## Background
We sell field equipment from a catalogue to survey contractors, university labs and small inspection firms. Many now lift laser scanners, sampling gear and relief supplies by hand or hired helicopter. We want to offer them a heavy-lift hexacopter: an electric drone with six rotors, flown by remote control with telemetry and live video.

## Goals
- Carry 9 kg and hover with it for 20 minutes.
- Give a total thrust of at least 1.8 times the fully loaded weight.
- Weigh 11.7 kg ready to fly, batteries included, without payload. Take-off mass must stay below 25 kg, the limit of our customers' permits.
- Pack into an estate car: no item larger than 1,000 x 850 x 720 mm. One person sets it up without tools.
- A hurried crew must not be able to put it together so that a rotor turns the wrong way.
- Survive a level drop of 100 mm at full load without lasting damage.
- Work in rain and dust, to IP54.

## Constraints
- Power is 44.4 V from two packs that customers already own: 22.2 V, 25 Ah, 210 x 90 x 65 mm, 2.6 kg each, with AS150U sockets.
- Payloads hang under the aircraft on four M4 screws in a 100 mm square and plug into a four-pole M8 socket with 12 V. They are up to 270 mm wide and 380 mm tall.
- We expect to build 400 a year and to sell at about 9,000 euros without batteries, so each may cost us 4,500 euros.
- We are a machining and plastics shop with two fitters for final assembly. We can neither lay up nor machine carbon laminate; finished carbon pieces can be bought.

## Design

## What 9 kg asks of six rotors

My tally of pieces and wiring comes to 13.47 kg, so the loaded aircraft weighs 22.47 kg and each rotor holds 22.47 x 9.81 / 6 = 36.7 N.

Hover time settles the propeller. A 28 inch disc has 0.397 m² of area, so the ideal power is 36.7^1.5 / √(2 x 1.2 x 0.397) = 228 W, or 1.37 kW for six. At 62% from battery to air that is 2.2 kW, or 50 A. Using 80% of the packs gives 25 x 0.8 / 50 = 0.4 h, or 24 minutes. A 22 inch propeller would make a smaller aircraft, but ideal power rises by 28/22 and the time falls to 19 minutes. I take 28 inches.

With the rotors on a radius of 800 mm, neighbours stand 800 mm apart and their 711 mm discs clear each other by 89 mm.

## Driving a large propeller slowly

A loaded hover needs about 1.16 N m at 2,550 rpm. A belt or gear would allow a smaller motor, but adds six reductions to seal and maintain. A flat outrunner drives each propeller directly. At 0.083 N m per ampere, hover takes 14 A in the windings. The motor can give 1.44 N m without end and 2.3 N m at its 28 A limit, which I estimate at 74 N of thrust.

Wound stator, magnets and bearings are bought. We turn the base and bell in 7075, the magnets' ring in mild steel, and the shaft in stainless steel because rain falls through the open bell. Lift passes from the bell to the shaft's head, then through a circlip and shim into the lower of two 6901 bearings. Their static rating is over 1 kN, so 74 N is little.

Each hand of propeller is drilled by its maker on a screw circle of its own, 20 mm for clockwise and 22 mm for anticlockwise, at the cost of a second kind of bell and clamp plate. On one common circle a spare of the wrong hand would fit the motor and push its arm down. Here its holes lie 1 mm off, against 0.3 mm of play, and no screw enters.

## Arms that come off

The rotor discs span 2,311 mm, so the arms must fold or come off. Folded down from a joint 303 mm out, an arm would reach 852 − 303 = 549 mm below a joint that is only 540 mm above the floor. Legs 10 mm longer would cure that, but the six propellers, turned level, would still spread over about 1,000 x 1,020 mm, too wide for the car. Folded sideways, it would lie across the next joint, 303 mm away. So each arm plugs in.

The joint carries 74 N x 497 mm = 36.8 N m. A 35 mm pilot, 26 mm long, and a flange take this, and a knurled M46 x 1.5 collar draws them home by hand. A dowel holds the rotor upright. It stands in one of four places, one for each spin at the sides and rear and one for each front socket, so with its rotor upright an arm enters only a socket that suits it. It engages 5 mm before the collar meets its thread, so a wrong arm stops early.

The speed controller sits in the pod. In the hull it would need three motor poles at 14 A through every joint; now two poles carry 8.3 A, beside a signal pair. The pod's die-cast lid is its heat sink.

## Stiff tubes without carbon

Carbon tubes would need drilling, which we cannot do, so the arms are 7075 tube, 32 x 0.6 mm. At the end of the spigot's sleeve the stress is 74 x 468 / 456 = 76 MPa; stiffness governs. A slimmer 25 x 1 tube would be 27% heavier and 25% less stiff.

The pods are two moulded halves in glass-filled nylon, bonded round the tube. One pair of moulds serves all 2,400 pods a year. Only paint differs: the two front pods are red, so that the pilot can see which way the nose points. Each fits only its own front socket. With dowel places for spin alone it would fit two others as well, and a mistake there would show the pilot a false nose.

## A hull that is also the rain cover

Two flat plates with tube clamps would be cheap, but would need a separate box to keep rain out. Milling the hull from solid would start from 232 x 426 x 94 mm, or 25 kg of aluminium. With 400 a year and 4,500 euros to spend, I mould two shells in PA6-GF30 with 1.6 mm walls and bond them on a 6 mm lap at the plane of the arms. Turned 6061 sockets are bonded into six stubs.

Each side arm brings 74 x (800 − 116) = 50.6 N m to the hull's side. Ribs along the stubs lead it into deck and floor, and two bars of the battery tray strut the open hatch. The fairing, nose and battery cover carry little and are moulded in ASA.

Packs under the belly would take the payload's place. They lie side by side on top, 183 mm wide with the foam between them, under a cover with two hand latches. The payload plate is laser-cut 6061 on the 100 mm square, with a tongue forward for a camera.

## Landing on slim legs

I estimate 320 N at each foot in a level 100 mm drop on feet free to slide. Each leg is a 14 x 1 mm 7075 tube, bowed from 25 degrees below horizontal to upright. Alone, it would see 320 x 274 / 124 = 707 MPa at its root and yield. A liner, 150 mm long, is bonded inside. It brings the root to about 437 MPa and leaves 320 x 178 / 124 = 459 MPa where it ends, against a yield of about 500 MPa.

Left and right legs plug into a common cross tube, 17 x 1.4 mm, so their bending moments cancel there instead of loading the nylon. It sees about 320 x 281 / 248 = 363 MPa, so the legs, which can be changed together with their skid, give way first. The skids are bought carbon tube, used as delivered.

## Wires, boards and water

The packs are joined in series on a power board on the belly's floor, behind a 200 A fuse. It feeds six arm outlets fused at 35 A, the 5 V electronics, and 12 V for video and payload. Full thrust takes about 135 A, and 135 x 44.4 / 39.6 = 151 A from nearly empty packs at 3.3 V a cell, or 25 A an arm. A 100 A main fuse could melt in flight, and 25 A fuses for the arms would have no room. The battery leads stand it for seconds, as their 8.4 mm² of copper warms by 1.6 K in each. The flight controller sits above on four soft mounts. Their frequency is about 23 Hz, against 42 Hz from the rotors in hover. Satellite receivers stand on two masts at the rear. A latching button cuts all six throttles.

No cable runs outside, but for about 10 mm of the motor leads under each open stator. Each arm's wires pass through its tube, whose outer end a foam bung closes. O-rings seal the arm joints and sponge the battery cover. The hull breathes and drains downward through 22 holes under mesh patches. Each pod drains through a 2 mm hole, still without a mesh.

## Order of building and service

The belly comes first, with inserts, cross tubes, landing gear and sockets; then the hub shell, payload plate, power board and the equipped deck. Baffle and fairing follow. Arms are built and wired on the bench as six like units, which suits two fitters, and plug in before the tray, packs and cover. The fitters match each bell to its spigot, since a wrong bell would take only the wrong propeller, and the red pods to the two front spigots, since on any other they would show a false nose. Propellers go on last.

For service, the packs and tray come out upward, and the 142 mm wide power board passes the 152 mm hatch. Two cross bolts release each side of the landing gear.

## Check against the brief

- **Payload 9 kg:** hover takes 81% of the motors' continuous torque. The nylon at the roots of the stubs is untried in fatigue, so this is to be tested.
- **Hover 20 minutes:** 24 by calculation; to be tested.
- **Thrust 1.8 times weight:** 6 x 74 / 220 = 2.0, if the propellers give 74 N, and for seconds only, since the motors then draw up to 151 A. The battery plugs are rated at 70 A, and what the packs' protection boards allow is not known. If one cuts out, the aircraft falls; to be tested.
- **Ready to fly at 11.7 kg:** missed. It weighs 13.47 kg, 15% over, the price of aluminium and nylon where I would have liked laminate. I see no cheap way to shed 1.77 kg: would the buyer accept 13.47 kg?
- **Take-off below 25 kg:** met, 22.47 kg.
- **Packing:** met. The body is 894 x 764 x 687 mm; an arm with its propeller turned square to it is 585 x 711 mm in plan.
- **Set-up without tools:** met for the aircraft; collars and latches work by hand. The payload's four M4 screws need a key.
- **Wrong rotor direction:** met. The dowel places keep an arm out of the sockets of the other spin, and the two screw circles keep a propeller, spares included, off the motors of the other hand.
- **Drop of 100 mm:** to be tested. The margin to yield is only about 9%, and a landing on one foot may bend a leg. At 320 N a foot the hull sinks about 52 mm, from 220 N x (100 + 52) = 640 N x 52, so a payload 380 mm tall, with 85 mm below it, keeps 85 − 52 = 33 mm, in case the hull sinks deeper as the feet slide outward. Legs 40 mm shorter would let it touch the ground.
- **IP54:** missed at the pods as drawn. IP5X must keep out a 1 mm wire, and their 2 mm drains let it in, so each needs a mesh, which isn't in the model yet. The rest is to be tested.
- **Packs and payload mounting:** met. There are 310 mm between the legs at the payload plate and 465 mm from the M8 socket's face down to the floor, less about 9 mm as the legs flex under the standing weight. A payload that reaches under the socket must leave room for its plug.
- **Cost of 4,500 euros at 400 a year:** not costed. Moulded shells, one pair of pod moulds, flat laser-cut plates and bought motor parts serve it, but quotes for moulds and parts must settle it before release. Whether two fitters can assemble 400 a year isn't shown either; the hours for one aircraft are to be worked out.

Live video is missed: the aircraft has no camera of its own, so it needs one on the payload socket. Two things remain open: radio reach is unproven, and there are no navigation lights.

Four matters hold up the release:

1. Learn from the packs' maker whether plugs and protection boards stand 151 A for seconds, and try it on the bench with nearly empty packs.
2. Fit a rainproof camera to the payload plate's tongue, with its own lead into the hull, which the model that follows doesn't have. The transmitter takes one picture, and the payload socket has that line, so the power board needs another plug and a switch between the two. The lead's way, the seal of its opening and the added weight are to be worked out with it.
3. Fit a mesh to each pod's drain. It must be smaller than the hull's 10 mm patches, as the rim there is only 7 mm wide.
4. Get quotes for moulds and parts, and set the cost of one aircraft against the 4,500 euros.

design.py (build123d, millimetres) builds the pieces and their assembly, and ends with product, the parts list, where each made piece names the folder of its shop programs. Its other words: bodies: what moves as one, the first standing still; joins: how the copies of a body hold; joints: a tree, each at 0 in the pose drawn; after: joints that move first; holds_by: the pair that keeps a setting, or hand, or load; stops: copies that meet at the end of a range; springs: their two ends; order: each copy with the way it comes from, and how far; show: about six seconds of the product at work; comes_out: pulls right out; carries: the load of its use; yearly: how many are made in a year; spec: the ratings, loads, sizes and flows of such a product; drives: what moves each axis; tools: tool points with their payload; balances: it walks, flies, swims or balances; harnesses: wires and cables with their ends, holds and runs, cut to length. Part 1 of 3:

FILE: design.py
"""Heavy-lift hexacopter: six plug-in arms with direct-drive rotors, an oblong hub, a top battery bay and two skids."""

import functools
import math

from build123d import *


# Layout. Heights are measured from the arm plane; the nose points to -y.
ARM_PLANE = 540  # above the floor; leaves 33 mm under the tallest payload in a drop of 100 mm
ROTOR_RADIUS = 800  # hub centre to rotor axis
AZIMUTHS = [0, 60, 120, 180, 240, 300]
BLACK_ARMS = 4  # the last two pods are red
DRAFT = 0.6  # ribs, bosses and cores
RIB = 1  # at its tip
CORNER_R, ROOT_R = 0.8, 0.5  # inside corners of mouldings: between walls, and at the roots of ribs and bosses
GLUE = 0.1  # bond line
PLATE = 2  # flat metal pieces
BACKING_T, SEAT_T = 1, 1.5  # plates and washers behind the skin, and the motors' seats
BOARD_T = 1.6
M3_CLOSE, M3_CLEAR, M4_CLEAR = 3.2, 3.4, 4.5  # ISO 273
M3_FLOAT = 4.4  # slots and holes that take up the shrinkage between fairing and hull
INSERT_L, M3_INSERT, M4_INSERT, INSERT_CORE = 6, 4, 5, 2.6  # heat-set inserts: length, holes, and the core of a hole that is drilled out
PIN_PRESS = 0.02  # dowel holes are reamed so much under size
BOSS_D = 7.5
WELL_D, WELL_WALL, WELL_FLOOR = 7, 1.2, 2  # sunk screw seats

# Hub
HUB_W, HUB_L, HUB_CORNER = 232, 426, 44
HUB_WALL = 1.6
HUB_TOP, HUB_TAPER = 26, 3
DECK_CORNER = 2.2  # inside, between deck and side walls
BELLY, BELLY_TAPER, BELLY_EDGE = -68, 11, 20
STUB_END, STUB_D, STUB_PARALLEL = 286, 44, 24
SIDE_STUB = [(90, 38, 25, 47), (150, 32, 24.5, 38), (210, 26, 23.5, 28), (STUB_END - STUB_PARALLEL, 22.3, 22.3, 22.3)]  # radius, half width, above, below
CORNER_STUB = [(185, 25, 25, 25), (STUB_END - STUB_PARALLEL, 22.3, 22.3, 22.3)]
SADDLES = [240, 251]  # ribs round each socket
STUB_FLAT = STUB_D / 2 - 0.3  # seats of the sockets' screws
LAP, LAP_INSET, STUB_LAP_INSET, LAP_END = 6, 3, 3.8, 234  # the belly's lip, which is bonded inside the hub shell
HATCH_W, HATCH_L, HATCH_CORNER, HATCH_RIM = 152, 304, 26, 18
PAYLOAD_SQUARE = 100  # four M4
FRAME_Y = PAYLOAD_SQUARE / 2  # cross frames beside the side arms
FLOOR_RIB_TOP, FLOOR_RIB_Y = -56, 112
# Keels lead each arm's bending into deck (1) and floor (-1): their places across the stub, and their free edges as (radius, height)
SIDE_KEELS = [-21, -6, 6, 21], {1: [(HATCH_W / 2 - 1, 4), (190, 25)], -1: [(FRAME_Y + 4, FLOOR_RIB_TOP), (75, -52), (93, -24), (232, -24)]}
CORNER_KEELS = [-8, 8], {1: [(178, 25), (205, 14), (236, 21)], -1: [(176, -67), (206, -16), (236, -21)]}
WEB_OFFSET, WEB_START, WEB_END = 22.3, 182, 232  # carries the inner wall of a corner stub on into the hub


def corners(x, y):
    return [(x, y), (-x, y), (-x, -y), (x, -y)]


FLOOR_POSTS = corners(FRAME_Y, FRAME_Y)
TRAY_POSTS = corners(84, FRAME_Y)
END_POSTS = corners(FRAME_Y, 163)  # their screws go on into the fairing
TIE_POSTS = TRAY_POSTS + END_POSTS
TONGUE_POSTS = [(22, -165), (-22, -165)]
DRAINS, DRAIN_D = [*corners(FRAME_Y, 82), *corners(FRAME_Y, 122), *corners(68, 36), (0, 34), (0, -34)], 4  # each under a mesh patch
PATCH_D, PATCH_T = 10, 0.3
PAYLOAD_SOCKET, PAYLOAD_SOCKET_HOLE = (70, -92), 10.2
TONGUE_W, TONGUE_END = 64, -208

# Fairing, nose and battery cover. Plans run from the front's middle to the rear's, through the corners and the middle of the side.
SKIN = 1.5
SHOULDER = 70
FAIRING_PLAN, FAIRING_CORNERS = [(0, -257), (126, -218), (136, 0), (129, 225), (0, 233)], (36, 34)
FAIRING_TAPER, FAIRING_EDGE = 4, 5
SLOPE_START, SLOPE = -133, 16.5
SEAM, SEAM_W, NOSE_LAP = -181, 4, 10
COVER_PLAN, COVER_CORNERS = [(0, -128), (100, -105), (101, 0), (100, 123), (0, 126)], (14, 12)
COVER_TOP, COVER_TAPER, COVER_EDGE = 122, 6, 5
COVER_FLANGE, FLANGE_T = 2.5, 2
VISOR_W, VISOR_CORNER, VISOR_TIP = 156, -163, -175
GASKET_T, GASKET_SQUEEZED, GASKET_W = 3, 2.2, 2.5
COVER_RIM = SHOULDER + GASKET_SQUEEZED
COAMING_H, COAMING_INSET = 7, 2  # the lip that locates the cover
LEAD_IN, COAMING_LEAD, COVER_LEAD = 2.5, 0.8, 1.2  # height and widths of the chamfers that centre the cover
BUTTON_AT, BUTTON_HOLE = (0, 180), 12.2
BAFFLE_T, BREATHER_D = 0.7, 6
BAFFLE_WINDOW, BAFFLE_WINDOW_Y = (170, 30), 187  # where the hub's deck lies under it
BREATHERS = [at for y in (70, 90) for at in corners(HUB_W / 2 + 6, y)]  # each under a mesh patch
RIM_SEAL_W, RIM_SEAL_SQUEEZE = 3, 0.5

# Masts
MAST_X, MAST_Y, MAST_D, MAST_WALL = 99, 176, 8, 1
HEAD_D, HEAD_SEAM, DISH_H, DOME_H, HEAD_EDGE = 60, 137, 8, 10, 6
FOOT_D, FOOT_FLANGE, FOOT_H, FOOT_SEAT, FOOT_THREAD, FOOT_STUD, FOOT_BORE = 11, 16, 14, 2, 8, 9, 5
MAST_WASHER_D = 44
HEAD_WALL, HEAD_LAP, MAST_END, MAST_SOCKET = 2.2, 2, -4, 8  # from the head's seam
MAST_L = HEAD_SEAM + MAST_END - SHOULDER - FOOT_SEAT
GNSS_D, GNSS_SEAT = 50, -1

# Cover latches: outward and upward from the pivot
LATCH_X, LATCH_RISE, LATCH_SWING, LATCH_PIN = 110.5, 10, 22, 3
LATCH_IN, LATCH_OUT, LATCH_W, LATCH_H, LATCH_FLOOR = -4, 15.5, 25, 16, 4
LEVER_W, LEVER_PLAY, LEVER_TOP, HOOK_TIP, HOOK_UNDER, HOOK_THROAT, HOOK_RAKE = 12, 0.3, 28, -3.5, 19, 3, 11
LATCH_SCREW_X, LATCH_PITCH, BACKING_W, BACKING_L = 8, 18.6, 18, 44
LATCH_SCREWS = [(LATCH_SCREW_X, LATCH_PITCH / 2), (LATCH_SCREW_X, -LATCH_PITCH / 2)]
SPRING_X, SPRING_D, SPRING_WIRE, SPRING_L, SPRING_FREE, SPRING_SUNK, SPRING_POCKET = 9, 5, 0.6, 13, 16, 2, 6.5
KEEPER_Z, KEEPER_W, KEEPER_H, KEEPER_T = 93, LATCH_W, 10, 13

# Batteries and avionics
PACK_W, PACK_L, PACK_H, PACK_Y = 90, 210, 65, 9
PACK_SOCKET = (0, -27, PACK_H + 8)  # the mouth of the AS150U socket
PLUG_W, PLUG_H, PLUG_IN, PLUG_OUT, PLUG_CUP = 26, 12, 14, 14, 4
PLUG_PINS = {"1": (-7, 0, 6), "2": (7, 0, 6), "3": (0, -2.5, 1), "4": (0, 2.5, 1)}  # x, y, diameter: two poles and the thermistor
TRAY_RISE, FOAM_T, PAD_L, PAD_W = 3, 3, 48, 12
TRAY_Z = HUB_TOP + TRAY_RISE
TRAY_W, TRAY_L, TRAY_RAIL, TRAY_BAR, TRAY_END, TRAY_TIE = 186, 204, 14, 26, 13, (12, -87)
STOP_W, STOP_H, STOP_BEND, STOP_AT = 144, 16, 2, PACK_L / 2 + FOAM_T  # the tray's turned-up ends
TRAY_CORNERS = [(x, PACK_Y + y) for x, y in corners(TRAY_POSTS[0][0], 96)]
TRAY_SCREWS = TRAY_POSTS + TRAY_CORNERS
PACK_X, PACK_Z = (PACK_W + FOAM_T) / 2, TRAY_Z + PLATE + FOAM_T
STRAPS, STRAP_W, STRAP_T = [-68, 80], 20, 1.5
POWER_Z, POWER_W, POWER_L, STANDOFF_L = -49, 142, 156, 25
DECK_Z = POWER_Z + BOARD_T + STANDOFF_L
DECK_W, DECK_FRONT, DECK_REAR, DECK_T = 110, -55, 122, 1.5
FLIGHT_BOARD, FLIGHT_POSTS, DAMPER_D, DAMPER_H = 72, corners(31, 31), 8, 14
FLIGHT_Z = DECK_Z + DECK_T + DAMPER_H
RADIO_Y, RADIO_L, RADIO_PITCH = 96, 46, 34
RADIOS = {"Video transmitter": (-35, 32, 13), "Data radio": (3, 28, 11), "Command receiver": (37, 22, 9)}  # x, width, height

# Arm coupling, along the arm from its joint face
COUPLING = 303
THREAD_D, THREAD_PITCH, THREAD_L = 46, 1.5, 11  # M46 x 1.5
PILOT_D, PILOT_PLAY, PILOT_L = 35, 0.04, 26  # H7 bore
SOCKET_L, SOCKET_DEPTH, SOCKET_WEB, SOCKET_WALL = 67, 34, 5, 0.9
SHANK_D = STUB_D - 2 * HUB_WALL - 2 * GLUE
SPIGOT_FLANGE_D, SPIGOT_FLANGE_T, SPIGOT_WEB = 43, 3, 4.5
SLEEVE_D, SLEEVE_END = 37, 29
SOCKET_RELIEF, SLEEVE_RELIEF, RELIEF_RAMP = (41.6, -4, -19.5), (35, 24, 7), 30  # bores are hollowed between their lands: diameter, from, to
DRAG_AT, DRAG_GROOVE_D = 4.7, 35  # the O-ring whose friction locks the collar
SEAL_AT, SEAL_GROOVE_D, SEAL_GROOVE_W = -23.5, 32.5, 2
COLLAR_D, COLLAR_L, COLLAR_LIP, COLLAR_RELIEF = 52, 18, 3, 4
CONTACT_D, CONTACT_HOLE, CONTACT_FLANGE, CONTACT_TAIL = 18, 18.5, 1.5, 12
CONTACT_PINS = {"1": (0, -4.5, 3.5), "2": (0, 4.5, 3.5), "3": (5.5, -1.5, 1), "4": (5.5, 1.5, 1)}  # x, y, diameter
WEB_CIRCLE, KEY_D, KEY_L, KEY_SINK = 13, 4, 30, 6  # radius of the dowel and contact screws; the dowel enters before the thread and the contacts do
# The dowel's place keeps an arm out of the sockets that don't suit it. No two are opposite, so that the contacts of an upturned arm never meet
KEY_ANGLES = {"CW": 140, "CCW": 220, "front CW": 50, "front CCW": 310}
SPINS = ["CW", "CCW"] * 3  # of each arm in turn
ARM_KINDS = SPINS[:BLACK_ARMS] + [f"front {spin}" for spin in SPINS[BLACK_ARMS:]]
SOCKET_SCREW_AT, SOCKET_TAP = -SOCKET_DEPTH - SOCKET_WEB / 2, 8  # two M3 clock the socket and hold its stub shut
TUBE_PIN_AT, TUBE_PIN_D, TUBE_PIN_L = -15, 2, 6  # clocks the tube in the spigot
CONTACT_SCREWS = [(0, WEB_CIRCLE), (0, -WEB_CIRCLE)]
TUBE_D, TUBE_WALL = 32, 0.6
BUNG_D, BUNG_BORE, BUNG_T = 31.4, 7, 8

# Pod, about the rotor axis; the arm lies toward -x
POD_D, POD_TOP_D, POD_BOTTOM_D, POD_TOP, POD_BOTTOM, POD_EDGE = 105, 96, 102, 42, -29, 3
POD_RAKE = 7  # the underside rises outward
POD_WALL, POD_FLOOR, POD_RECESS_D = 1.5, -19, 88
NECK = [(-122, 17.2, 17.2, 17.2), (-104, 17.5, 17.5, 17.5), (-88, 18.6, 18.3, 18.5), (-74, 21, 20, 21), (-62, 25, 23, 24.5), (-51, 30.5, 28, 29), (-41, 36, 33, 31), (-28, 41, 36, 30)]  # x, half width, above, below
CUFF_D, CUFF_END = 34.2, -150
TUBE_STOP, POD_SADDLE = -72, -80
PEG_AT, PEG_D, PEG_H = -100, 4, 2  # clock the pod's halves on the tube
TAB_W, TAB_H = 4, 4  # centre the pod's halves on each other
TUBE_START = COUPLING - PILOT_L + SPIGOT_WEB
TUBE_L = ROTOR_RADIUS + TUBE_STOP - TUBE_START
POD_POST_R, POD_OPENING, SHAFT_CUP_D, SHAFT_CUP_H = 39, 68, 21, 5
LEAD_R, LEAD_ANGLE, LEAD_SLOT, LEAD_BORE = 36, 150, (9, 20.5), 5.8  # the slot passes the motor's MR60 plug
SEAT_D, LIMITER_D = 52, 8
LID_D, LID_T, LID_GATE, FIN_H, FIN_PITCH, FIN_FIELD = 87, 1.4, 43.2, 3, 8, 34
POD_GASKET_D, POD_GASKET_T, POD_GASKET_SQUEEZED = POD_RECESS_D - 2 * CORNER_R, 0.8, 0.62
ESC_D, ESC_POST_R, ESC_POST_H = 66, 28, 5.5
PEDESTAL_X, PEDESTAL_L, PEDESTAL_W, PAD_T, PAD_SQUEEZED = 7, 16, 38, 1, 0.85  # under the transistors

# Motor, from the top of the pod
MOTOR_D, MOTOR_H = 92, 35
BASE_D, BASE_RIM_H, BASE_RIM_T, BASE_T, BASE_PAD = 91, 5, 1.2, 1.6, 6.5
GUTTERS, GUTTER_ANGLE, GUTTER_W, GUTTER_H = 4, 15, 7, 1  # one drains each inner window of the base, between the rim's spokes
MOTOR_PCD = 40  # four M4
BEARING_BORE, BEARING_D, BEARING_W, BEARING_SHOULDER = 12, 24, 6, 22  # 6901, sealed
TOWER_D, TOWER_H, BEARING_SEAT = 27, 26, BEARING_D - 0.015  # N7 seats
TOWER_GROOVE = (25, BEARING_W + 2, TOWER_H - BEARING_W - 2)  # between the bearings' shoulders: diameter, from, to
STATOR_D, STATOR_BORE, STATOR_Z, STACK, SLOTS = 85, 55.5, 9.5, 10, 36
CARRIER_BORE, CARRIER_STEP, KEYWAY_W = 53, 57, 7
POLES, MAGNET_T, MAGNET_W, MAGNET_H = 42, 2, 5, 12
RING_Z, RING_H, RING_BORE = 6, 17, 90
SHIM_T, CIRCLIP_T, CIRCLIP_GROOVE_D, CIRCLIP_GROOVE_W = 1, 1, 11.5, 1.1  # DIN 988, DIN 471
WAVE_H, WAVE_T, THIN_SHIM_T, SHIM_D = 0.8, 0.2, 0.2, 18  # the wave washer as fitted, and the shim over it
BELL_UNDER, BELL_RIM, BELL_HUB_D, BELL_BORE, BELL_SPIGOT = TOWER_H + WAVE_H + THIN_SHIM_T, 29, 28, 88, 2.5
SPOKES, SPOKE_W, WINDOW_D, WINDOW_CORNER = 6, 6, 84, 3.5
GRUB_Z, GRUB_L, GRUB_ANGLE = 31.4, 6, 90
SHAFT_END, SHAFT_BORE, SHAFT_HEAD_D, SHAFT_HEAD_T, SHAFT_PRESS = -3.5, 9, 15, 1.2, 0.04
JOURNAL_D = BEARING_BORE - 0.02  # the rotor slides in with no force through the balls; a weak retaining compound keeps the rings from creeping

# Propeller, 28 x 10.5 inch: radius, chord ahead of and behind the blade's axis, blade angle, thickness, rise
BLADE = [(6, 13, 13, 0, 5, 0), (22, 13.5, 13.5, 1, 5, 0), (40, 14, 16, 9, 4.6, 0.5), (60, 16, 25, 17, 4.2, 1.5), (85, 18, 40, 19, 3.8, 2.5), (115, 19.5, 46, 18, 3.5, 3),
         (150, 20, 43, 15, 3.1, 3.5), (190, 20, 36.5, 12.5, 2.7, 4), (230, 19.5, 29, 10.5, 2.3, 4.5), (270, 18.5, 22, 9, 2, 5), (305, 17, 15.5, 8, 1.7, 5.5), (335, 14, 10, 7.5, 1.4, 6), (355.5, 8, 6, 7, 1.1, 6.3)]
CAMBER, TRAILING_EDGE = 0.04, 0.6
PROP_HUB_D, PROP_HUB_T, PROP_PILOT, CLAMP_D = 32, 7, 10, 29
PROP_PCD = {"CW": 20, "CCW": 22}  # circles of four M3, which keep a propeller off the motors of the other hand
CLAMP_TOP = MOTOR_H + PROP_HUB_T + PLATE

# Landing gear
TRACK, LEG_Y, LEG_D, LEG_WALL = 746, 141, 14, 1
LINER_D, LINER_BORE, LINER_L = LEG_D - 2 * (LEG_WALL + GLUE), 9.6, 150  # doubles a leg's root, so that it takes a drop of 100 mm at full weight
LEG_R, LEG_KNEE, LEG_SLOPE = 300, -355, 25  # the bow's radius, where it turns upright, and its slope at the belly
SKID_D, SKID_WALL, SKID_L = 9, 1, 890
TEE_D, TEE_L, TEE_NECK_D, TEE_H, TEE_SEAT = 12.4, 40, 17.6, 30, 8
CAP_D, CAP_L, CAP_END = 11.4, 14, 2
SKID_Z = TEE_D / 2 - ARM_PLANE
BRIDGE_D, BRIDGE_WALL, BRIDGE_MOUTH, BRIDGE_R = 17, 1.4, 99, 120
LEG_PLUG, LEG_PIN = 44, 28  # inside the cross tube
CRADLES, CRADLE_W = [56, 92], 27

# Electrics: two 6S packs in series, hovering with the full payload
VOLTS, PACK_AMPS, ARM_AMPS, PHASE_AMPS = 44.4, 50, 8.3, 14
ESC_PLUGS = {"power": (-5, -23.5), "signal": (7, -23.5), "motor": (23, 0)}
PACK_PADS, PAD_PITCH, PAD_HOLE = (22, -68), 11, 4.4
OUTLETS = [(63, 0), (63, 36), (-63, 36), (-63, 0), (-63, -36), (63, -36)]  # for each arm in turn
THROTTLES = [(x, y + 16) for x, y in OUTLETS]
POWER_PLUGS = {"supply": (-63, -59), "throttles": (63, -57), "payload": (58, -72), "video": (-63, 68), "thermistors": [(-2, -52), (-22, -52)]}
SUPPLY_NETS = ["+5VA", "+5VB", "+5VB", "AMPS", "VOLTS", "HALF", "TEMP1", "TEMP2", "GND", "GND"]
THROTTLE_NETS = ["TRIG", "PWM1", "PWM2", "PWM3", "PWM4", "PWM5", "PWM6", "GND"]
PAYLOAD_NETS, VIDEO_NETS = ["+12VP", "TRIG", "GND", "VIDEO"], ["+12VT", "GND", "VIDEO", "GND"]
FLIGHT_PLUGS = {"J1": ("supply", (-31, -14), SUPPLY_NETS), "J2": ("throttles", (31, -14), THROTTLE_NETS),
                "J3": ("right mast", (17, 31), ["+5VR", "TX1", "RX1", "SCL1", "SDA1", "GND"]), "J4": ("left mast", (-17, 31), ["+5VL", "TX2", "RX2", "SCL2", "SDA2", "GND"]),
                "J5": ("data radio", (0, 31), ["+5VD", "TX3", "RX3", "GND"]), "J6": ("receiver", (31, 16), ["+5VC", "TX4", "RX4", "STOP", "GND"]),
                "J7": ("arming", (-31, 17), ["ARM", "GND", "LAMP", "GND"]), "J8": ("service", (0, -31), ["+3V3", "SWDIO", "SWCLK", "NRST", "GND"])}
RADIO_NETS = dict(zip(RADIOS, (VIDEO_NETS, FLIGHT_PLUGS["J5"][2], FLIGHT_PLUGS["J6"][2])))


# ---------------------------------------------------------------- shared features
ON_FLOOR = (Align.CENTER, Align.CENTER, Align.MIN)
HANGING = (Align.CENTER, Align.CENTER, Align.MAX)


def sin(angle):
    return math.sin(math.radians(angle))


def cos(angle):
    return math.cos(math.radians(angle))


def tan(angle):
    return math.tan(math.radians(angle))


def circle_of(radius, count, start=0):
    return [(radius * cos(start + 360 * k / count), radius * sin(start + 360 * k / count)) for k in range(count)]


def turned(profile):
    """A solid of revolution about z, through (diameter, z) points."""
    with BuildPart() as round_part:
        with BuildSketch(Plane.XZ):
            Polygon(*[(d / 2, z) for d, z in profile], align=None)
        revolve(axis=Axis.Z)
    return round_part.part


def posts(places, d, tip, root, draft=DRAFT, edge=0):
    """Drafted bosses or core pins: d across at the height tip, where the edge may be round, and wider toward root."""
    with BuildPart() as post:
        add(turned([(0, tip), (d, tip), (d + 2 * tan(draft) * abs(root - tip), root), (0, root)]))
        if edge:
            fillet(post.edges().sort_by(Axis.Z)[-1 if tip > root else 0], edge)
    return [Pos(x, y) * post.part for x, y in places]


def rib(a, b, tip, root, thick=RIB, draft=DRAFT):
    """A drafted rib between two points of the plan."""
    a, b, spread = Vector(*a, root), Vector(*b, root), 2 * tan(draft) * abs(root - tip)
    with BuildPart() as web:
        with BuildSketch():
            Rectangle((b - a).length + spread, thick + spread)
        extrude(amount=abs(root - tip), taper=draft)
    return Plane((a + b) / 2, x_dir=b - a, z_dir=(0, 0, tip - root)) * web.part


def rod(d, start, end):
    """A cylinder between two points."""
    way = Vector(end) - Vector(start)
    return Solid.make_cylinder(d / 2, way.length, Plane(start, z_dir=way))


def cylinders(places, d, low, high):
    return [rod(d, (x, y, low), (x, y, high)) for x, y in places]


def annulus(inner, outer, low, high):
    return turned([(inner, low), (outer, low), (outer, high), (inner, high)])


def roots(builder):
    """The edges in which the last feature meets what was there, but for those in the arm plane, where the moulds part."""
    return builder.edges(Select.NEW).filter_by(lambda edge: abs(edge.center().Z) > 0.01)


def horn(rows, side, inset=0):
    """A flared stub along x through oval sections, as high as its upper (1) or lower (-1) half."""
    sizes = [(x, wide, above if side > 0 else below) for x, wide, above, below in rows]
    with BuildPart() as flare:
        for k, (x, *halves) in enumerate(sizes):
            before, after = sizes[max(k - 1, 0)], sizes[min(k + 1, len(sizes) - 1)]
            wide, high = (half - inset * math.hypot(1, (after[i] - before[i]) / (after[0] - before[0])) for i, half in enumerate(halves, 1))
            with BuildSketch(Plane.YZ.offset(x)):
                with BuildLine():
                    Spline(*[(wide * sin(a), -side * high * cos(a)) for a in range(0, 360, 20)], periodic=True)
                make_face()
        loft()
    return flare.part


def bowed_plan(points, radii, inset):
    """A symmetric outline of four bowed sides with rounded corners."""
    front, fore, side, aft, rear = points
    with BuildLine() as sides:
        ThreePointArc((-fore[0], fore[1]), front, fore)
        ThreePointArc((-aft[0], aft[1]), rear, aft)
        mirror(ThreePointArc(fore, side, aft), Plane.YZ)
    with BuildSketch() as plan:
        Rectangle(2 * HUB_L, 2 * HUB_L)
        for bow in sides.edges():
            inward = (bow.arc_center - bow @ 0.5).normalized()
            with Locations(bow.arc_center + inward * HUB_L / 2):
                SlotCenterToCenter(HUB_L, 2 * (bow.radius - inset), math.degrees(math.atan2(inward.Y, inward.X)), Mode.INTERSECT)
        fillet(plan.vertices().group_by(Axis.Y)[0], radii[0] - inset)
        fillet(plan.vertices().group_by(Axis.Y)[-1], radii[1] - inset)
    return plan.sketch


def tapered(points, radii, inset, level, taper, low, high):
    """Leaning walls on a bowed plan, which is true at the height level."""
    with BuildPart() as walls:
        loft([Pos(Z=z) * bowed_plan(points, radii, inset + (z - level) * tan(taper)) for z in (low, high)], ruled=True)
    return walls.part


# ---------------------------------------------------------------- outer forms; inset gives the same form so far under the skin
@functools.cache
def hub_form(side, inset=0):
    """The upper (1) or lower (-1) half of the hub with its six stubs; it runs on past the arm plane."""
    height, taper = (HUB_TOP, HUB_TAPER) if side > 0 else (-BELLY, BELLY_TAPER)
    past = 4
    grow = past * tan(taper) - inset
    with BuildPart() as form:
        with BuildSketch(Plane((0, 0, -side * past), x_dir=(1, 0, 0), z_dir=(0, 0, side))):
            RectangleRounded(HUB_W + 2 * grow, HUB_L + 2 * grow, HUB_CORNER + grow)
        extrude(amount=height + past - inset, taper=taper)
        if side < 0:
            fillet(form.edges().group_by(Axis.Z)[0], BELLY_EDGE - inset)
        elif inset == HUB_WALL:
            fillet(form.edges().group_by(Axis.Z)[-1], DECK_CORNER)
        for azimuth in AZIMUTHS:
            add(Rot(Z=azimuth) * horn(CORNER_STUB if azimuth % 180 else SIDE_STUB, side, inset))
            if not inset:
                fillet(form.edges(Select.NEW), CORNER_R)
            add(Rot(Z=azimuth) * rod(STUB_D - 2 * inset, (STUB_END - STUB_PARALLEL - 1, 0, 0), (STUB_END + inset, 0, 0)))
    return form.part


@functools.cache
def pod_form(side, inset=0):
    """The upper (1) or lower (-1) half of the barrel with its flared neck; it runs on past the arm plane."""
    end, end_d = (POD_TOP, POD_TOP_D) if side > 0 else (POD_BOTTOM - 0.6 * POD_D * tan(POD_RAKE), POD_BOTTOM_D)
    waist, rim, end = POD_D / 2 - inset, end_d / 2 - inset, end - side * inset
    with BuildPart() as form:
        with BuildSketch(Plane.XZ):
            with BuildLine():
                ThreePointArc((waist, -side), (waist - 0.35 * (waist - rim), end / 2), (rim, end))
                Polyline((rim, end), (0, end), (0, -side), (waist, -side))
            make_face()
        revolve(axis=Axis.Z)
        if side < 0:
            split(bisect_by=Plane((0, 0, POD_BOTTOM + inset), z_dir=(-sin(POD_RAKE), 0, cos(POD_RAKE))), keep=Keep.TOP)
        fillet(form.faces().filter_by(GeomType.PLANE).sort_by(Axis.Z)[-1 if side > 0 else 0].edges(), POD_EDGE - inset)
        add(horn(NECK[2:] if inset else NECK, side, inset))
        if not inset:
            fillet(form.edges(Select.NEW).filter_by(lambda edge: side * edge.center().Z > 0), CORNER_R)
            add(rod(CUFF_D, (CUFF_END, 0, 0), (NECK[0][0] + 1, 0, 0)))
        if side < 0:  # recess for the heat sink
            recess, floor = POD_RECESS_D + 2 * inset, POD_FLOOR + inset
            add(posts([(0, 0)], recess, floor, end - 3, 2, CORNER_R + inset), mode=Mode.SUBTRACT)
            if inset:
                fillet(form.edges(Select.NEW), CORNER_R)
    return form.part


@functools.cache
def fairing_form(inset=0):
    """Flat shoulders that slope down to a bowed nose."""
    slope = Plane((0, SLOPE_START, SHOULDER), x_dir=(1, 0, 0), z_dir=(0, -sin(SLOPE), cos(SLOPE)))
    with BuildPart() as form:
        add(tapered(FAIRING_PLAN, FAIRING_CORNERS, inset, HUB_TOP, FAIRING_TAPER, HUB_TOP - inset, SHOULDER - inset))
        split(bisect_by=slope.offset(-inset), keep=Keep.BOTTOM)
        fillet(form.edges().filter_by(Axis.X).sort_by(SortBy.LENGTH)[-1], 30 - inset)
        roof = form.faces().filter_by(lambda face: face.normal_at().Z > 0.5)
        fillet([edge for edge in roof.edges() if edge.geom_type != GeomType.LINE], FAIRING_EDGE - inset)
    return form.part


@functools.cache
def cover_form(inset=0):
    with BuildPart() as form:
        add(tapered(COVER_PLAN, COVER_CORNERS, inset, SHOULDER, COVER_TAPER, COVER_RIM - inset, COVER_TOP - inset))
        fillet(form.edges().group_by(Axis.Z)[-1], COVER_EDGE - inset)
    return form.part


def blade_point(row, along, face, hand):
    """A point of a blade's section: along from the leading (0) to the trailing edge (1), on the back (1), mean line (0) or face (-1)."""
    radius, ahead, behind, angle, thick, rise = row
    chord, s = ahead + behind, min(max(along, 0), 1)
    half = 5 * thick * (0.297 * math.sqrt(s) - 0.126 * s - 0.352 * s**2 + 0.284 * s**3 - 0.103 * s**4) + TRAILING_EDGE / 2 * s  # NACA four-digit form
    u, v = ahead - along * chord, 4 * CAMBER * chord * min(angle / 10, 1) * (s * (1 - s) - 0.2) + face * half
    return Vector(radius, hand * (u * cos(angle) - v * sin(angle)), rise + u * sin(angle) + v * cos(angle))


@functools.cache
def blade_form(hand):
    """One blade along +x; hand 1 turns anticlockwise, seen from above."""
    stations = [0.015, 0.06, 0.15, 0.3, 0.5, 0.75, 1]
    round_it = [(s, 1) for s in stations[::-1]] + [(0, 0)] + [(s, -1) for s in stations]
    sections = []
    for row in BLADE:
        points = [blade_point(row, s, face, hand) for s, face in round_it]
        foil = Edge.make_spline(points, parameters=[-face * math.sqrt(s) for s, face in round_it])
        sections.append(Face(Wire([foil, Edge.make_line(points[-1], points[0])])))
    with BuildPart() as blade:
        loft(sections)
    return blade.part


def propeller(hand):
    """Bought: carbon laminate on a solid hub, balanced by its maker."""
    rim = PROP_HUB_D - PROP_HUB_T * tan(5)
    with BuildPart() as prop:
        add(turned([(0, -PROP_HUB_T / 2), (rim, -PROP_HUB_T / 2), (PROP_HUB_D, 0), (rim, PROP_HUB_T / 2), (0, PROP_HUB_T / 2)]), rotation=(0, 0, 90))
        with PolarLocations(0, 2):
            add(blade_form(hand))
        Hole(PROP_PILOT / 2 + 0.1)
        with PolarLocations(PROP_PCD["CCW" if hand > 0 else "CW"] / 2, 4, 45):
            Hole(M3_CLEAR / 2)
    return prop.part


def make_propeller_cw():
    return propeller(-1)


def make_propeller_ccw():
    return propeller(1)


# The right legs' centre line, in the plane of a leg
LEG_WAY = Vector(cos(LEG_SLOPE), 0, -sin(LEG_SLOPE))
LEG_BOW = Vector(TRACK / 2 - LEG_R + LEG_R * sin(LEG_SLOPE), 0, LEG_KNEE + LEG_R * cos(LEG_SLOPE))
LEG_MOUTH = LEG_BOW - LEG_WAY * ((LEG_BOW.X - BRIDGE_MOUTH) / cos(LEG_SLOPE))
BRIDGE_STRAIGHT = (BRIDGE_MOUTH - BRIDGE_R * sin(LEG_SLOPE)) / cos(LEG_SLOPE)
LEG_ROOT, LEG_BOLT, BRIDGE_BEND = (LEG_MOUTH - LEG_WAY * depth for depth in (LEG_PLUG, LEG_PIN, BRIDGE_STRAIGHT))
BRIDGE_CENTRE = Vector(0, 0, BRIDGE_BEND.Z - BRIDGE_R * cos(LEG_SLOPE))
LEG_FOOT = SKID_Z + TEE_SEAT


def make_leg():
    with BuildPart() as leg:
        with BuildLine() as path:
            Line(LEG_ROOT, LEG_BOW)
            TangentArc(LEG_BOW, (TRACK / 2, 0, LEG_KNEE), tangent=LEG_WAY)
            Line((TRACK / 2, 0, LEG_KNEE), (TRACK / 2, 0, LEG_FOOT))
        with BuildSketch(Plane(LEG_ROOT, z_dir=LEG_WAY)):
            Circle(LEG_D / 2)
            Circle(LEG_D / 2 - LEG_WALL, mode=Mode.SUBTRACT)
        sweep(path=path.wire())
        with Locations(Plane(LEG_BOLT, z_dir=(0, 1, 0))):
            Hole(M3_CLEAR / 2)
    return leg.part


def make_cross_tube():
    """Joins a left leg to a right one, so that their bending moments cancel"""
    with BuildPart() as tube:
        with BuildLine() as path:
            Line(LEG_MOUTH, BRIDGE_BEND)
            mirror(about=Plane.YZ)
            TangentArc(BRIDGE_BEND, (-BRIDGE_BEND.X, 0, BRIDGE_BEND.Z), tangent=-LEG_WAY)
        with BuildSketch(Plane(LEG_MOUTH, z_dir=LEG_WAY)):
            Circle(BRIDGE_D / 2)
            Circle(BRIDGE_D / 2 - BRIDGE_WALL, mode=Mode.SUBTRACT)
        sweep(path=path.wire())
        with Locations(*[Plane((way * LEG_BOLT.X, 0, LEG_BOLT.Z), z_dir=(0, 1, 0)) for way in (1, -1)]):
            Hole(M3_CLEAR / 2)
    return tube.part


def plain_tube(d, wall, length):
    with BuildPart() as tube:
        with BuildSketch():
            Circle(d / 2)
            Circle(d / 2 - wall, mode=Mode.SUBTRACT)
        extrude(amount=length)
    return tube.part


def make_leg_liner():
    """Bonded into the straight root of a leg, where its bending is greatest"""
    with BuildPart() as liner:
        add(annulus(LINER_BORE, LINER_D, 0, LINER_L))
        with Locations(Plane((0, 0, LEG_PLUG - LEG_PIN), z_dir=(0, 1, 0))):
            Hole(M3_CLEAR / 2)
    return liner.part


def make_skid():
    return plain_tube(SKID_D, SKID_WALL, SKID_L)


def tee_bores():
    """The skid's bore, from each end, and the leg's socket."""
    return [*(Rot(X=-way * 90) * pin for way in (1, -1) for pin in posts([(0, 0)], SKID_D + GLUE, 0, 2 * TEE_L)), *posts([(0, 0)], LEG_D + GLUE, TEE_SEAT, 2 * TEE_H)]


def make_skid_tee():
    with BuildPart() as tee:
        Cylinder(TEE_D / 2, TEE_L, rotation=(90, 0, -90))
        chamfer(tee.edges().filter_by(GeomType.CIRCLE), 0.6)
        add(turned([(0, 0), (TEE_D - 2, 0), (TEE_NECK_D, TEE_SEAT), (TEE_NECK_D, TEE_H - 0.6), (TEE_NECK_D - 1.2, TEE_H), (0, TEE_H)]), rotation=(0, 0, 90))
        add(tee_bores(), mode=Mode.SUBTRACT)
    return tee.part


def make_skid_cap():
    with BuildPart() as cap:
        Cylinder(CAP_D / 2, CAP_L, align=ON_FLOOR)
        fillet(cap.edges().sort_by(Axis.Z)[0], 3)
        with Locations((0, 0, CAP_END)):
            Cylinder(SKID_D / 2 - 0.1, CAP_L, align=ON_FLOOR, mode=Mode.SUBTRACT)  # stretches over the skid
    return cap.part


# ---------------------------------------------------------------- hub
def saddles(side):
    """Ribs across each stub that bed the tail of its socket"""
    with BuildPart() as bed:
        add([rib((r, -STUB_D * 0.7), (r, STUB_D * 0.7), -side, side * STUB_D * 0.7, HUB_WALL) for r in SADDLES])
        add(rod(SHANK_D + 2 * GLUE, (0, 0, 0), (STUB_END, 0, 0)), mode=Mode.SUBTRACT)
    return [Rot(Z=azimuth) * bed.part for azimuth in AZIMUTHS]


def shaped_ribs(offsets, edge, root):
    """Ribs along x, side by side, whose free edge runs through (x, z) points."""
    start, end = edge[0][0], edge[-1][0]
    tip = max((z for x, z in edge), key=lambda z: abs(z - root))
    with BuildPart() as ribs:
        add([rib((start - 1, y), (end + 1, y), tip + math.copysign(0.5, tip - root), root) for y in offsets])
        with BuildSketch(Plane.XZ):
            Polygon(*edge, (end, 2 * root - tip), (start, 2 * root - tip), align=None)
        extrude(amount=HUB_W / 2, both=True, mode=Mode.INTERSECT)
    return ribs.part


def keels(side):
    """Ribs along the stubs, across the step where they meet the deck (1) or the floor (-1); on the floor they run through from side to side"""
    root, (offsets, edges) = HUB_TOP if side > 0 else BELLY, SIDE_KEELS
    at_side = shaped_ribs(offsets, edges[1] if side > 0 else [(-x, z) for x, z in edges[-1][::-1]] + edges[-1], root)
    at_corner = shaped_ribs(CORNER_KEELS[0], CORNER_KEELS[1][side], root)
    return [*(Rot(Z=turn) * at_side for turn in ((0, 180) if side > 0 else (0,))), *(Rot(Z=azimuth) * at_corner for azimuth in AZIMUTHS if azimuth % 180)]


def stays(tip, root):
    """Webs from the posts that tie the shells together to the nearest wall"""
    return [*(rib((x, y), (math.copysign(HUB_W / 2, x), y), tip, root) for x, y in TRAY_POSTS), *(rib((x, y), (x, math.copysign(HUB_L / 2, y)), tip, root) for x, y in END_POSTS)]


def corner_webs(side, thick=RIB):
    """The upper (1) or lower (-1) halves of the four webs, which lap at the seam"""
    offset, tip, root = (WEB_OFFSET + (RIB + thick) / 2 + LAP * tan(DRAFT) + GLUE, 0, HUB_TOP) if side > 0 else (WEB_OFFSET, LAP, BELLY)
    return [Rot(Z=turn + way * AZIMUTHS[1]) * rib((WEB_START, way * offset), (WEB_END, way * offset), tip, root, thick) for turn in (0, 180) for way in (1, -1)]


@functools.cache
def belly_mouth():
    """The drafted room inside the belly's lip, which ends before the sockets"""
    top, depth = Plane((0, 0, LAP + 1), x_dir=(1, 0, 0), z_dir=(0, 0, -1)), LAP + 1 - BELLY
    with BuildPart() as mouth:
        with BuildSketch(top):
            RectangleRounded(HUB_W - 2 * LAP_INSET, HUB_L - 2 * LAP_INSET, HUB_CORNER - LAP_INSET)
        extrude(amount=depth, taper=DRAFT)
        for azimuth in AZIMUTHS:
            (start, wide, *_), (middle, narrow, *_) = (CORNER_STUB if azimuth % 180 else SIDE_STUB)[:2]
            flank = [(r, wide + (narrow - wide) * (r - start) / (middle - start) - STUB_LAP_INSET) for r in (LAP_END + 3, start)]
            for side in (flank, [(STUB_END + STUB_D, 0.6 * STUB_D), (LAP_END, 0.6 * STUB_D)]):
                with BuildSketch(Plane(Rot(Z=azimuth) * top.location)):
                    Polygon(*side, *[(r, -y) for r, y in side[::-1]], align=None)
                extrude(amount=depth, taper=DRAFT)
    return mouth.part


def belly_lip():
    mouth = belly_mouth()
    with BuildPart() as lip:
        add(hub_form(1, HUB_WALL + GLUE))
        split(bisect_by=Plane.XY.offset(LAP), keep=Keep.BOTTOM)
        split(bisect_by=Plane.XY, keep=Keep.TOP)
        add([mouth - corner_webs(-1), *corner_webs(1, 3 * RIB)], mode=Mode.SUBTRACT)
    return lip.part


SOCKET_SCREWS = circle_of(COUPLING + SOCKET_SCREW_AT, len(AZIMUTHS))


def socket_screw_seats(side):
    return cylinders(SOCKET_SCREWS, M3_CLOSE, 0, side * STUB_D) + cylinders(SOCKET_SCREWS, WELL_D - 1, side * STUB_FLAT, side * STUB_D)


def tube_height(x):
    """The height of a cross tube's axis in its straight ends."""
    return LEG_MOUTH.Z + (BRIDGE_MOUTH - x) * tan(LEG_SLOPE)


def tube_bed():
    return rod(BRIDGE_D + 2 * GLUE, LEG_BOW, BRIDGE_BEND - LEG_WAY * BRIDGE_D)


def gear_pillar():
    """Two crossed ribs that hang from deck and side wall, and stand astride a cross tube over its outer cradle: the aircraft rests on four of these"""
    x, root, wall = CRADLES[-1], HUB_TOP - 1, HUB_W / 2 - HUB_WALL - GLUE
    foot = tube_height(x) + 1
    with BuildPart() as pillar:
        add(rib((x, -CRADLE_W / 2), (x, CRADLE_W / 2), foot, root, HUB_WALL))
        add(shaped_ribs([0], [(HATCH_W / 2, root - 0.2), (x - 8, foot), (x + 6, foot), (x + 16, LAP + 1), (wall, LAP + 1)], root))
        fillet(pillar.edges(Select.NEW).sort_by(SortBy.LENGTH)[-4:], CORNER_R)
        add(tube_bed(), mode=Mode.SUBTRACT)
    return pillar.part


def wells(places, floor, mouth, share=0):
    """Sunk screw seats whose underside is at floor: their hollow (share 0) or their outside (share 1)."""
    return posts(places, WELL_D + 2 * share * WELL_WALL, floor + math.copysign(WELL_FLOOR * (1 - share), mouth - floor), mouth, 1)


LEG_PLACES = [Rot(Z=turn) * Pos(Y=y) for turn in (0, 180) for y in (-LEG_Y, LEG_Y)]
LEG_HOLE = LEG_D + 0.4


@functools.cache
def belly_moulding():
    mouth, lip = belly_mouth(), belly_lip()
    frames = [*(rib((-HUB_W / 2, y), (HUB_W / 2, y), FLOOR_RIB_TOP, BELLY) for y in (FRAME_Y, -FRAME_Y, FLOOR_RIB_Y, -FLOOR_RIB_Y)),
              *(rib((x, -HUB_L / 2), (x, HUB_L / 2), FLOOR_RIB_TOP, BELLY) for x in (FRAME_Y, -FRAME_Y))]
    bosses = wells(TIE_POSTS, 0, BELLY - 1, 1) + posts(FLOOR_POSTS, BOSS_D + 1.5, POWER_Z, BELLY) + posts(TONGUE_POSTS, BOSS_D + 1.5, BELLY + INSERT_L + 4, BELLY)
    with BuildPart() as cradle:
        add([rib((x, -CRADLE_W / 2), (x, CRADLE_W / 2), tube_height(x) - 1, BELLY, HUB_WALL) for x in CRADLES])
        add(tube_bed(), mode=Mode.SUBTRACT)
    with BuildPart() as room:  # ribs and bosses
        add(hub_form(-1, HUB_WALL))
        add(mouth, mode=Mode.INTERSECT)
        split(bisect_by=Plane.XY, keep=Keep.BOTTOM)
        for ribs in (frames + stays(0, BELLY) + bosses + keels(-1), corner_webs(-1), [place * cradle.part for place in LEG_PLACES], saddles(-1)):
            add(ribs, mode=Mode.SUBTRACT)
            fillet(roots(room), ROOT_R)
    with BuildPart() as shell:
        add(hub_form(-1))
        split(bisect_by=Plane.XY, keep=Keep.BOTTOM)
        add(room.part, mode=Mode.SUBTRACT)
        add(wells(TIE_POSTS, 0, BELLY - 1) + cylinders(TRAY_POSTS, M3_CLEAR, -WELL_D, 1), mode=Mode.SUBTRACT)
        with BuildSketch(), Locations(*END_POSTS):
            SlotOverall(M3_FLOAT, M3_CLEAR, rotation=90)
        extrude(amount=-WELL_D, mode=Mode.SUBTRACT)
        add(cylinders(FLOOR_POSTS + TONGUE_POSTS, M4_INSERT, BELLY, BELLY + INSERT_L + 2) + cylinders(FLOOR_POSTS, M3_INSERT, POWER_Z - INSERT_L - 3, POWER_Z), mode=Mode.SUBTRACT)
        add(cylinders(DRAINS, DRAIN_D, BELLY, BELLY + HUB_WALL) + cylinders([PAYLOAD_SOCKET], PAYLOAD_SOCKET_HOLE, BELLY, POWER_Z) + socket_screw_seats(-1), mode=Mode.SUBTRACT)
        add(lip)
    return shell.part


def make_belly_shell():
    with BuildPart() as shell:
        add(belly_moulding())
        add([place * rod(LEG_HOLE, LEG_MOUTH, LEG_BOW) for place in LEG_PLACES], mode=Mode.SUBTRACT)
    return shell.part


def hatch():
    """The opening in the hub's deck; it widens downward."""
    with BuildPart() as opening:
        with BuildSketch():
            RectangleRounded(HATCH_W, HATCH_L, HATCH_CORNER)
        extrude(amount=TRAY_Z + 2.5, taper=DRAFT)
    return opening.part


@functools.cache
def hub_moulding():
    pillar = gear_pillar()
    bosses = posts(TIE_POSTS, BOSS_D, 0, HUB_TOP) + posts(TRAY_CORNERS, BOSS_D, TRAY_Z - INSERT_L - 1, HUB_TOP)
    with BuildPart() as room:  # ribs and bosses
        add(hub_form(1, HUB_WALL))
        split(bisect_by=Plane.XY, keep=Keep.TOP)
        with BuildSketch(Plane.XY.offset(HUB_TOP)):  # stiff rim round the hatch
            RectangleRounded(HATCH_W + 2 * HUB_WALL, HATCH_L + 2 * HUB_WALL, HATCH_CORNER + HUB_WALL)
        extrude(amount=HATCH_RIM - HUB_TOP, taper=1, mode=Mode.SUBTRACT)
        fillet(roots(room), CORNER_R)
        for ribs in (bosses + stays(LAP + 1, HUB_TOP), keels(1), corner_webs(1), saddles(1)):
            add(ribs, mode=Mode.SUBTRACT)
            fillet(roots(room), ROOT_R)
    with BuildPart() as shell:
        add(hub_form(1))
        split(bisect_by=Plane.XY, keep=Keep.TOP)
        with BuildSketch(Plane.XY.offset(HUB_TOP)):  # the rim rises to bear the tray
            RectangleRounded(HATCH_W + 2 * HUB_WALL, HATCH_L + 2 * HUB_WALL, HATCH_CORNER + HUB_WALL)
            with Locations(*[(0, y) for y in STRAPS]):
                Rectangle(HUB_W, STRAP_W + 4, mode=Mode.SUBTRACT)
        extrude(amount=TRAY_RISE, taper=1)
        add(posts(TRAY_SCREWS, BOSS_D + 1, TRAY_Z, HUB_TOP - 1))
        deck = shell.faces().filter_by(Plane.XY).group_by(Axis.Z)[-2][0]
        fillet([edge for wire in deck.inner_wires() for edge in wire.edges()], ROOT_R)
        add(room.part, mode=Mode.SUBTRACT)
        add([place * pillar for place in LEG_PLACES])
        fillet(roots(shell), ROOT_R)
        add(hatch(), mode=Mode.SUBTRACT)
        add(posts(TRAY_SCREWS, INSERT_CORE, TRAY_Z, 0) + posts(END_POSTS, M3_FLOAT, HUB_TOP, 0) + socket_screw_seats(1), mode=Mode.SUBTRACT)
    return shell.part


def make_hub_shell():
    """The holes of the tray's inserts are drilled out in one jig, so that they match the tray whatever the shrinkage."""
    with BuildPart() as shell:
        add(hub_moulding())
        add(cylinders(TRAY_SCREWS, M3_INSERT, 0, TRAY_Z), mode=Mode.SUBTRACT)
    return shell.part


def plate(outline, thick=PLATE):
    with BuildPart() as flat:
        extrude(outline, amount=thick, dir=(0, 0, 1))
    return flat.part


def make_payload_plate():
    """A frame on the 100 mm payload square, whose screws a rack shares, with a tongue under the nose for a gimbal."""
    side = PAYLOAD_SQUARE + 16
    with BuildSketch() as outline:
        Rectangle(side, side)
        Rectangle(TONGUE_W, -TONGUE_END, align=(Align.CENTER, Align.MAX))
        fillet(outline.vertices(), 8)
        RectangleRounded(side - 26, side - 26, 16, mode=Mode.SUBTRACT)  # windows
        with Locations((0, -107)):
            RectangleRounded(TONGUE_W - 18, 96, 10, mode=Mode.SUBTRACT)
        with Locations((0, TONGUE_END + 30)):
            Circle(12, mode=Mode.SUBTRACT)
        with Locations(*FLOOR_POSTS, *TONGUE_POSTS, *[(x, TONGUE_END + 8) for x, y in TONGUE_POSTS]):
            Circle(M4_CLEAR / 2, mode=Mode.SUBTRACT)
    return plate(outline.sketch)


RADIO_SCREWS = [(x, RADIO_Y + way * RADIO_PITCH / 2) for x, width, height in RADIOS.values() for way in (1, -1)]


def make_equipment_deck():
    with BuildSketch() as outline:
        with Locations((0, (DECK_FRONT + DECK_REAR) / 2)):
            RectangleRounded(DECK_W, DECK_REAR - DECK_FRONT, 5)
        for x, y, width, length in [(0, 0, 52, 90), (40, 0, 18, 50), (-40, 0, 18, 50), (26, 64, 46, 16), (-26, 64, 46, 16), (0, RADIO_Y, DECK_W - 12, RADIO_PITCH - 12)]:
            with Locations((x, y)):
                RectangleRounded(width, length, 5, mode=Mode.SUBTRACT)
        with Locations(*FLOOR_POSTS, *FLIGHT_POSTS, *RADIO_SCREWS):
            Circle(M3_CLEAR / 2, mode=Mode.SUBTRACT)
    return plate(outline.sketch, DECK_T)


def tray_plan(length):
    """The tray's floor, with the tongues of its end stops to the given length overall."""
    edges = [PACK_Y - TRAY_L / 2 + TRAY_END, *(y + way * TRAY_BAR / 2 for y in (-FRAME_Y, FRAME_Y) for way in (-1, 1)), PACK_Y + TRAY_L / 2 - TRAY_END]
    with BuildSketch() as outline:
        with Locations((0, PACK_Y)):
            RectangleRounded(TRAY_W, TRAY_L, 8)
            Rectangle(STOP_W, length)
        with Locations((0, TRAY_TIE[1])), GridLocations(2 * TRAY_TIE[0], 0, 2, 1), GridLocations(11, 0, 2, 1):
            Circle(2.5, mode=Mode.SUBTRACT)  # for the ties of the battery leads
        with Locations(*[(way * (PACK_X + PACK_W / 2 + 5), y) for y in STRAPS for way in (1, -1)]):
            RectangleRounded(10, STRAP_W + 4, 1, mode=Mode.SUBTRACT)  # notches that keep the straps in place
        for front, rear in zip(edges[::2], edges[1::2]):
            with Locations((0, (front + rear) / 2)):
                RectangleRounded(TRAY_W - 2 * TRAY_RAIL, rear - front, 6, mode=Mode.SUBTRACT)
        for places, d in ((TRAY_POSTS, M3_CLOSE), (TRAY_CORNERS, M3_CLEAR)):
            with Locations(*places):
                Circle(d / 2, mode=Mode.SUBTRACT)
    return outline.sketch


def make_battery_tray():
    """Its turned-up ends carry the packs and stop them fore and aft; its two bars strut the hatch against the side arms' lift"""
    flat, outer = STOP_AT - STOP_BEND, STOP_BEND + PLATE
    floor = tray_plan(2 * flat)
    with BuildPart() as stop:
        with BuildSketch(Plane.YZ), Locations((flat, outer)):
            Circle(outer)
            Circle(STOP_BEND, mode=Mode.SUBTRACT)
            Rectangle(outer, outer, align=(Align.MIN, Align.MAX), mode=Mode.INTERSECT)
            with Locations((STOP_BEND, 0)):
                Rectangle(PLATE, STOP_H - outer, align=(Align.MIN, Align.MIN))
        extrude(amount=STOP_W / 2, both=True)
    with BuildPart() as tray:
        extrude(floor, amount=PLATE)
        with Locations((0, PACK_Y)), PolarLocations(0, 2):
            add(stop.part)
    return tray.part

def make_battery_pad():
    with BuildSketch() as outline:
        RectangleRounded(PAD_L, PAD_W, 3)
    return plate(outline.sketch, FOAM_T)


def board(outline, mounts, leads=()):
    with BuildPart() as laminate:
        extrude(outline, amount=BOARD_T)
        with Locations(*mounts):
            Hole(1.6)
        for at in leads:
            with Locations(at):
                Hole(PAD_HOLE / 2)
    return laminate.part


ESC_POSTS = circle_of(ESC_POST_R, 3, 60)


def make_power_board():
    return board(RectangleRounded(POWER_W, POWER_L, 4), FLOOR_POSTS, [(x + offset, PACK_PADS[1]) for x, offset in corners(PACK_PADS[0], PAD_PITCH / 2)])


def make_flight_controller():
    return board(RectangleRounded(FLIGHT_BOARD, FLIGHT_BOARD, 4), FLIGHT_POSTS)


def make_speed_controller():
    return board(Circle(ESC_D / 2), ESC_POSTS)


# ---------------------------------------------------------------- fairing, cover and latches
MASTS = [(MAST_X, MAST_Y), (-MAST_X, MAST_Y)]
LATCH_HOLES = [(way * (LATCH_X + x), way * y) for way in (1, -1) for x, y in LATCH_SCREWS]


def coaming(inset, low, high):
    return tapered(COVER_PLAN, COVER_CORNERS, COAMING_INSET + inset, SHOULDER, COVER_TAPER, low, high)


def lead_in(below, above, low):
    """A chamfer's cone between two insets from the cover's outside, from the height low"""
    with BuildPart() as cone:
        loft([Pos(Z=z) * bowed_plan(COVER_PLAN, COVER_CORNERS, inset + (z - SHOULDER) * tan(COVER_TAPER)) for inset, z in ((below, low), (above, low + LEAD_IN))], ruled=True)
    return cone.part


def make_fairing():
    foot, top = HUB_TOP + BAFFLE_T, SHOULDER + COAMING_H
    with BuildPart() as room:
        add(fairing_form(SKIN))
        add(posts(END_POSTS, BOSS_D - 0.5, foot, SHOULDER), mode=Mode.SUBTRACT)
        fillet(roots(room), CORNER_R)
    with BuildPart() as shell:
        add(fairing_form())
        split(bisect_by=Plane.ZX.offset(SEAM + SEAM_W / 2), keep=Keep.TOP)
        add(coaming(0, SHOULDER - 1, top - LEAD_IN))
        fillet(roots(shell), CORNER_R)
        add(lead_in(COAMING_INSET, COAMING_INSET + COAMING_LEAD, top - LEAD_IN))
        add(room.part, mode=Mode.SUBTRACT)
        add(coaming(SKIN, SHOULDER - 2 * SKIN, SHOULDER + COAMING_H + 1), mode=Mode.SUBTRACT)
        add(cylinders(END_POSTS, M3_INSERT, foot, foot + INSERT_L + 1), mode=Mode.SUBTRACT)
        for x, y in END_POSTS:
            add(posts([(x, y)], M3_CLEAR - 0.1, SHOULDER - 2 * SKIN + min(y - SLOPE_START, 0) * tan(SLOPE), foot + INSERT_L), mode=Mode.SUBTRACT)
        for places, d in ((LATCH_HOLES, M3_CLEAR), (MASTS, FOOT_THREAD + 0.3), ([BUTTON_AT], BUTTON_HOLE)):
            add(cylinders(places, d, HUB_TOP, SHOULDER + 1), mode=Mode.SUBTRACT)
    return shell.part


def nose_form(share, lap):
    """The nose and the lip that laps under the fairing: their outside (share 0) or inside (share 1)."""
    with BuildPart() as form:
        for inset, end in ((share * SKIN, SEAM - SEAM_W / 2 - share * SKIN), ((1 + share) * SKIN + GLUE, SEAM + SEAM_W / 2 + lap)):
            add(split(fairing_form(inset), Plane.ZX.offset(end), Keep.BOTTOM, mode=Mode.PRIVATE))
    return form.part


def make_nose():
    with BuildPart() as shell:
        add(nose_form(0, NOSE_LAP))
        add(nose_form(1, 2 * NOSE_LAP), mode=Mode.SUBTRACT)
        split(bisect_by=Plane.XY.offset(HUB_TOP), keep=Keep.TOP)
    return shell.part


def fairing_rim(gap):
    """The outline inside the rim of fairing and nose, so far from their walls."""
    front, rear = SEAM - SEAM_W / 2 - SKIN - gap, SEAM + SEAM_W / 2 + NOSE_LAP + gap
    with BuildSketch() as outline:
        add(bowed_plan(FAIRING_PLAN, FAIRING_CORNERS, SKIN + gap))
        with Locations((0, (front + rear) / 2)):
            Rectangle(2 * HUB_W, rear - front, mode=Mode.SUBTRACT)  # steps round the nose's lip
        add(bowed_plan(FAIRING_PLAN, FAIRING_CORNERS, 2 * SKIN + GLUE + gap))
    return outline.sketch


def make_vent_baffle():
    """Closes the fairing's overhang from below; the hull breathes through its holes"""
    with BuildSketch() as outline:
        add(fairing_rim(0.5))
        RectangleRounded(HUB_W - 24, HATCH_L + 5, HATCH_CORNER, mode=Mode.SUBTRACT)
        with Locations((0, BAFFLE_WINDOW_Y)):
            RectangleRounded(*BAFFLE_WINDOW, 8, mode=Mode.SUBTRACT)
        with Locations(*BREATHERS):
            Circle(BREATHER_D / 2, mode=Mode.SUBTRACT)
        with Locations(*END_POSTS):
            Circle(M3_FLOAT / 2, mode=Mode.SUBTRACT)
    return plate(outline.sketch, BAFFLE_T)


def make_fairing_seal():
    """Lies on the baffle's edge and presses outward on fairing and nose"""
    with BuildSketch() as outline:
        add(fairing_rim(-RIM_SEAL_SQUEEZE))
        add(fairing_rim(RIM_SEAL_W - RIM_SEAL_SQUEEZE), mode=Mode.SUBTRACT)
    return plate(outline.sketch, GASKET_T)


@functools.cache
def cover_moulding():
    with BuildPart() as cover:
        with BuildSketch(Plane.XY.offset(COVER_RIM)) as brim:
            with BuildLine():  # the visor
                edge = ThreePointArc((-VISOR_W / 2, VISOR_CORNER), (0, VISOR_TIP), (VISOR_W / 2, VISOR_CORNER))
                Polyline(edge @ 1, (VISOR_W / 2 + 12, 0), (-VISOR_W / 2 - 12, 0), edge @ 0)
            make_face()
            fillet(brim.vertices().group_by(Axis.Y)[0], 8)
            add(bowed_plan(COVER_PLAN, COVER_CORNERS, -COVER_FLANGE))
        extrude(amount=FLANGE_T)
        add(cover_form())
        fillet(cover.faces().filter_by(Plane.XY).sort_by(Axis.Z)[-2].inner_wires()[0].edges(), CORNER_R)
        add(cover_form(SKIN), mode=Mode.SUBTRACT)
        add(lead_in(SKIN - COVER_LEAD, SKIN + GLUE, COVER_RIM), mode=Mode.SUBTRACT)
    return cover.part


KEEPER_PLACES = [Rot(Z=turn) * Pos(COVER_PLAN[2][0] - (KEEPER_Z - SHOULDER) * tan(COVER_TAPER), 0, KEEPER_Z) * Rot(Y=90 - COVER_TAPER) for turn in (0, 180)]
KEEPER_HOLES = [(0, LATCH_PITCH / 2), (0, -LATCH_PITCH / 2)]


def make_battery_cover():
    with BuildPart() as cover:
        add(cover_moulding())
        add([place * Pos(x, y) * Rot(Z=90) * rod(M3_CLEAR, (0, 0, -2 * SKIN), (0, 0, SKIN)) for place in KEEPER_PLACES for x, y in KEEPER_HOLES], mode=Mode.SUBTRACT)
    return cover.part


def make_cover_gasket():
    """Soft EPDM sponge, 20 kPa at a quarter's squeeze: 45 N shut the cover, and it lifts an unlatched side out of the hook's reach"""
    edge = 0.3 - COVER_FLANGE
    with BuildSketch() as outline:
        add(bowed_plan(COVER_PLAN, COVER_CORNERS, edge))
        add(bowed_plan(COVER_PLAN, COVER_CORNERS, edge + GASKET_W), mode=Mode.SUBTRACT)
    return plate(outline.sketch, GASKET_T)


def keeper_outline():
    with BuildSketch() as outline:
        RectangleRounded(KEEPER_H, KEEPER_W, 2)
    return outline.sketch


def make_latch_keeper():
    with BuildPart() as keeper:
        extrude(keeper_outline(), amount=KEEPER_T)
        with Locations(*KEEPER_HOLES):
            Hole(1.5)  # M3
    return keeper.part


def make_backing_plate():
    """Spreads the pull of a latch over the thin shell behind it"""
    with BuildSketch() as outline:
        RectangleRounded(BACKING_W, BACKING_L, 4)
        with Locations(*KEEPER_HOLES):
            Circle(M3_CLEAR / 2, mode=Mode.SUBTRACT)
    return plate(outline.sketch, BACKING_T)


def latch_base_outline():
    with BuildSketch() as outline, Locations(((LATCH_IN + LATCH_OUT) / 2, 0)):
        RectangleRounded(LATCH_OUT - LATCH_IN, LATCH_W, 2)
    return outline.sketch


LATCH_TAP = 7  # depth of thread
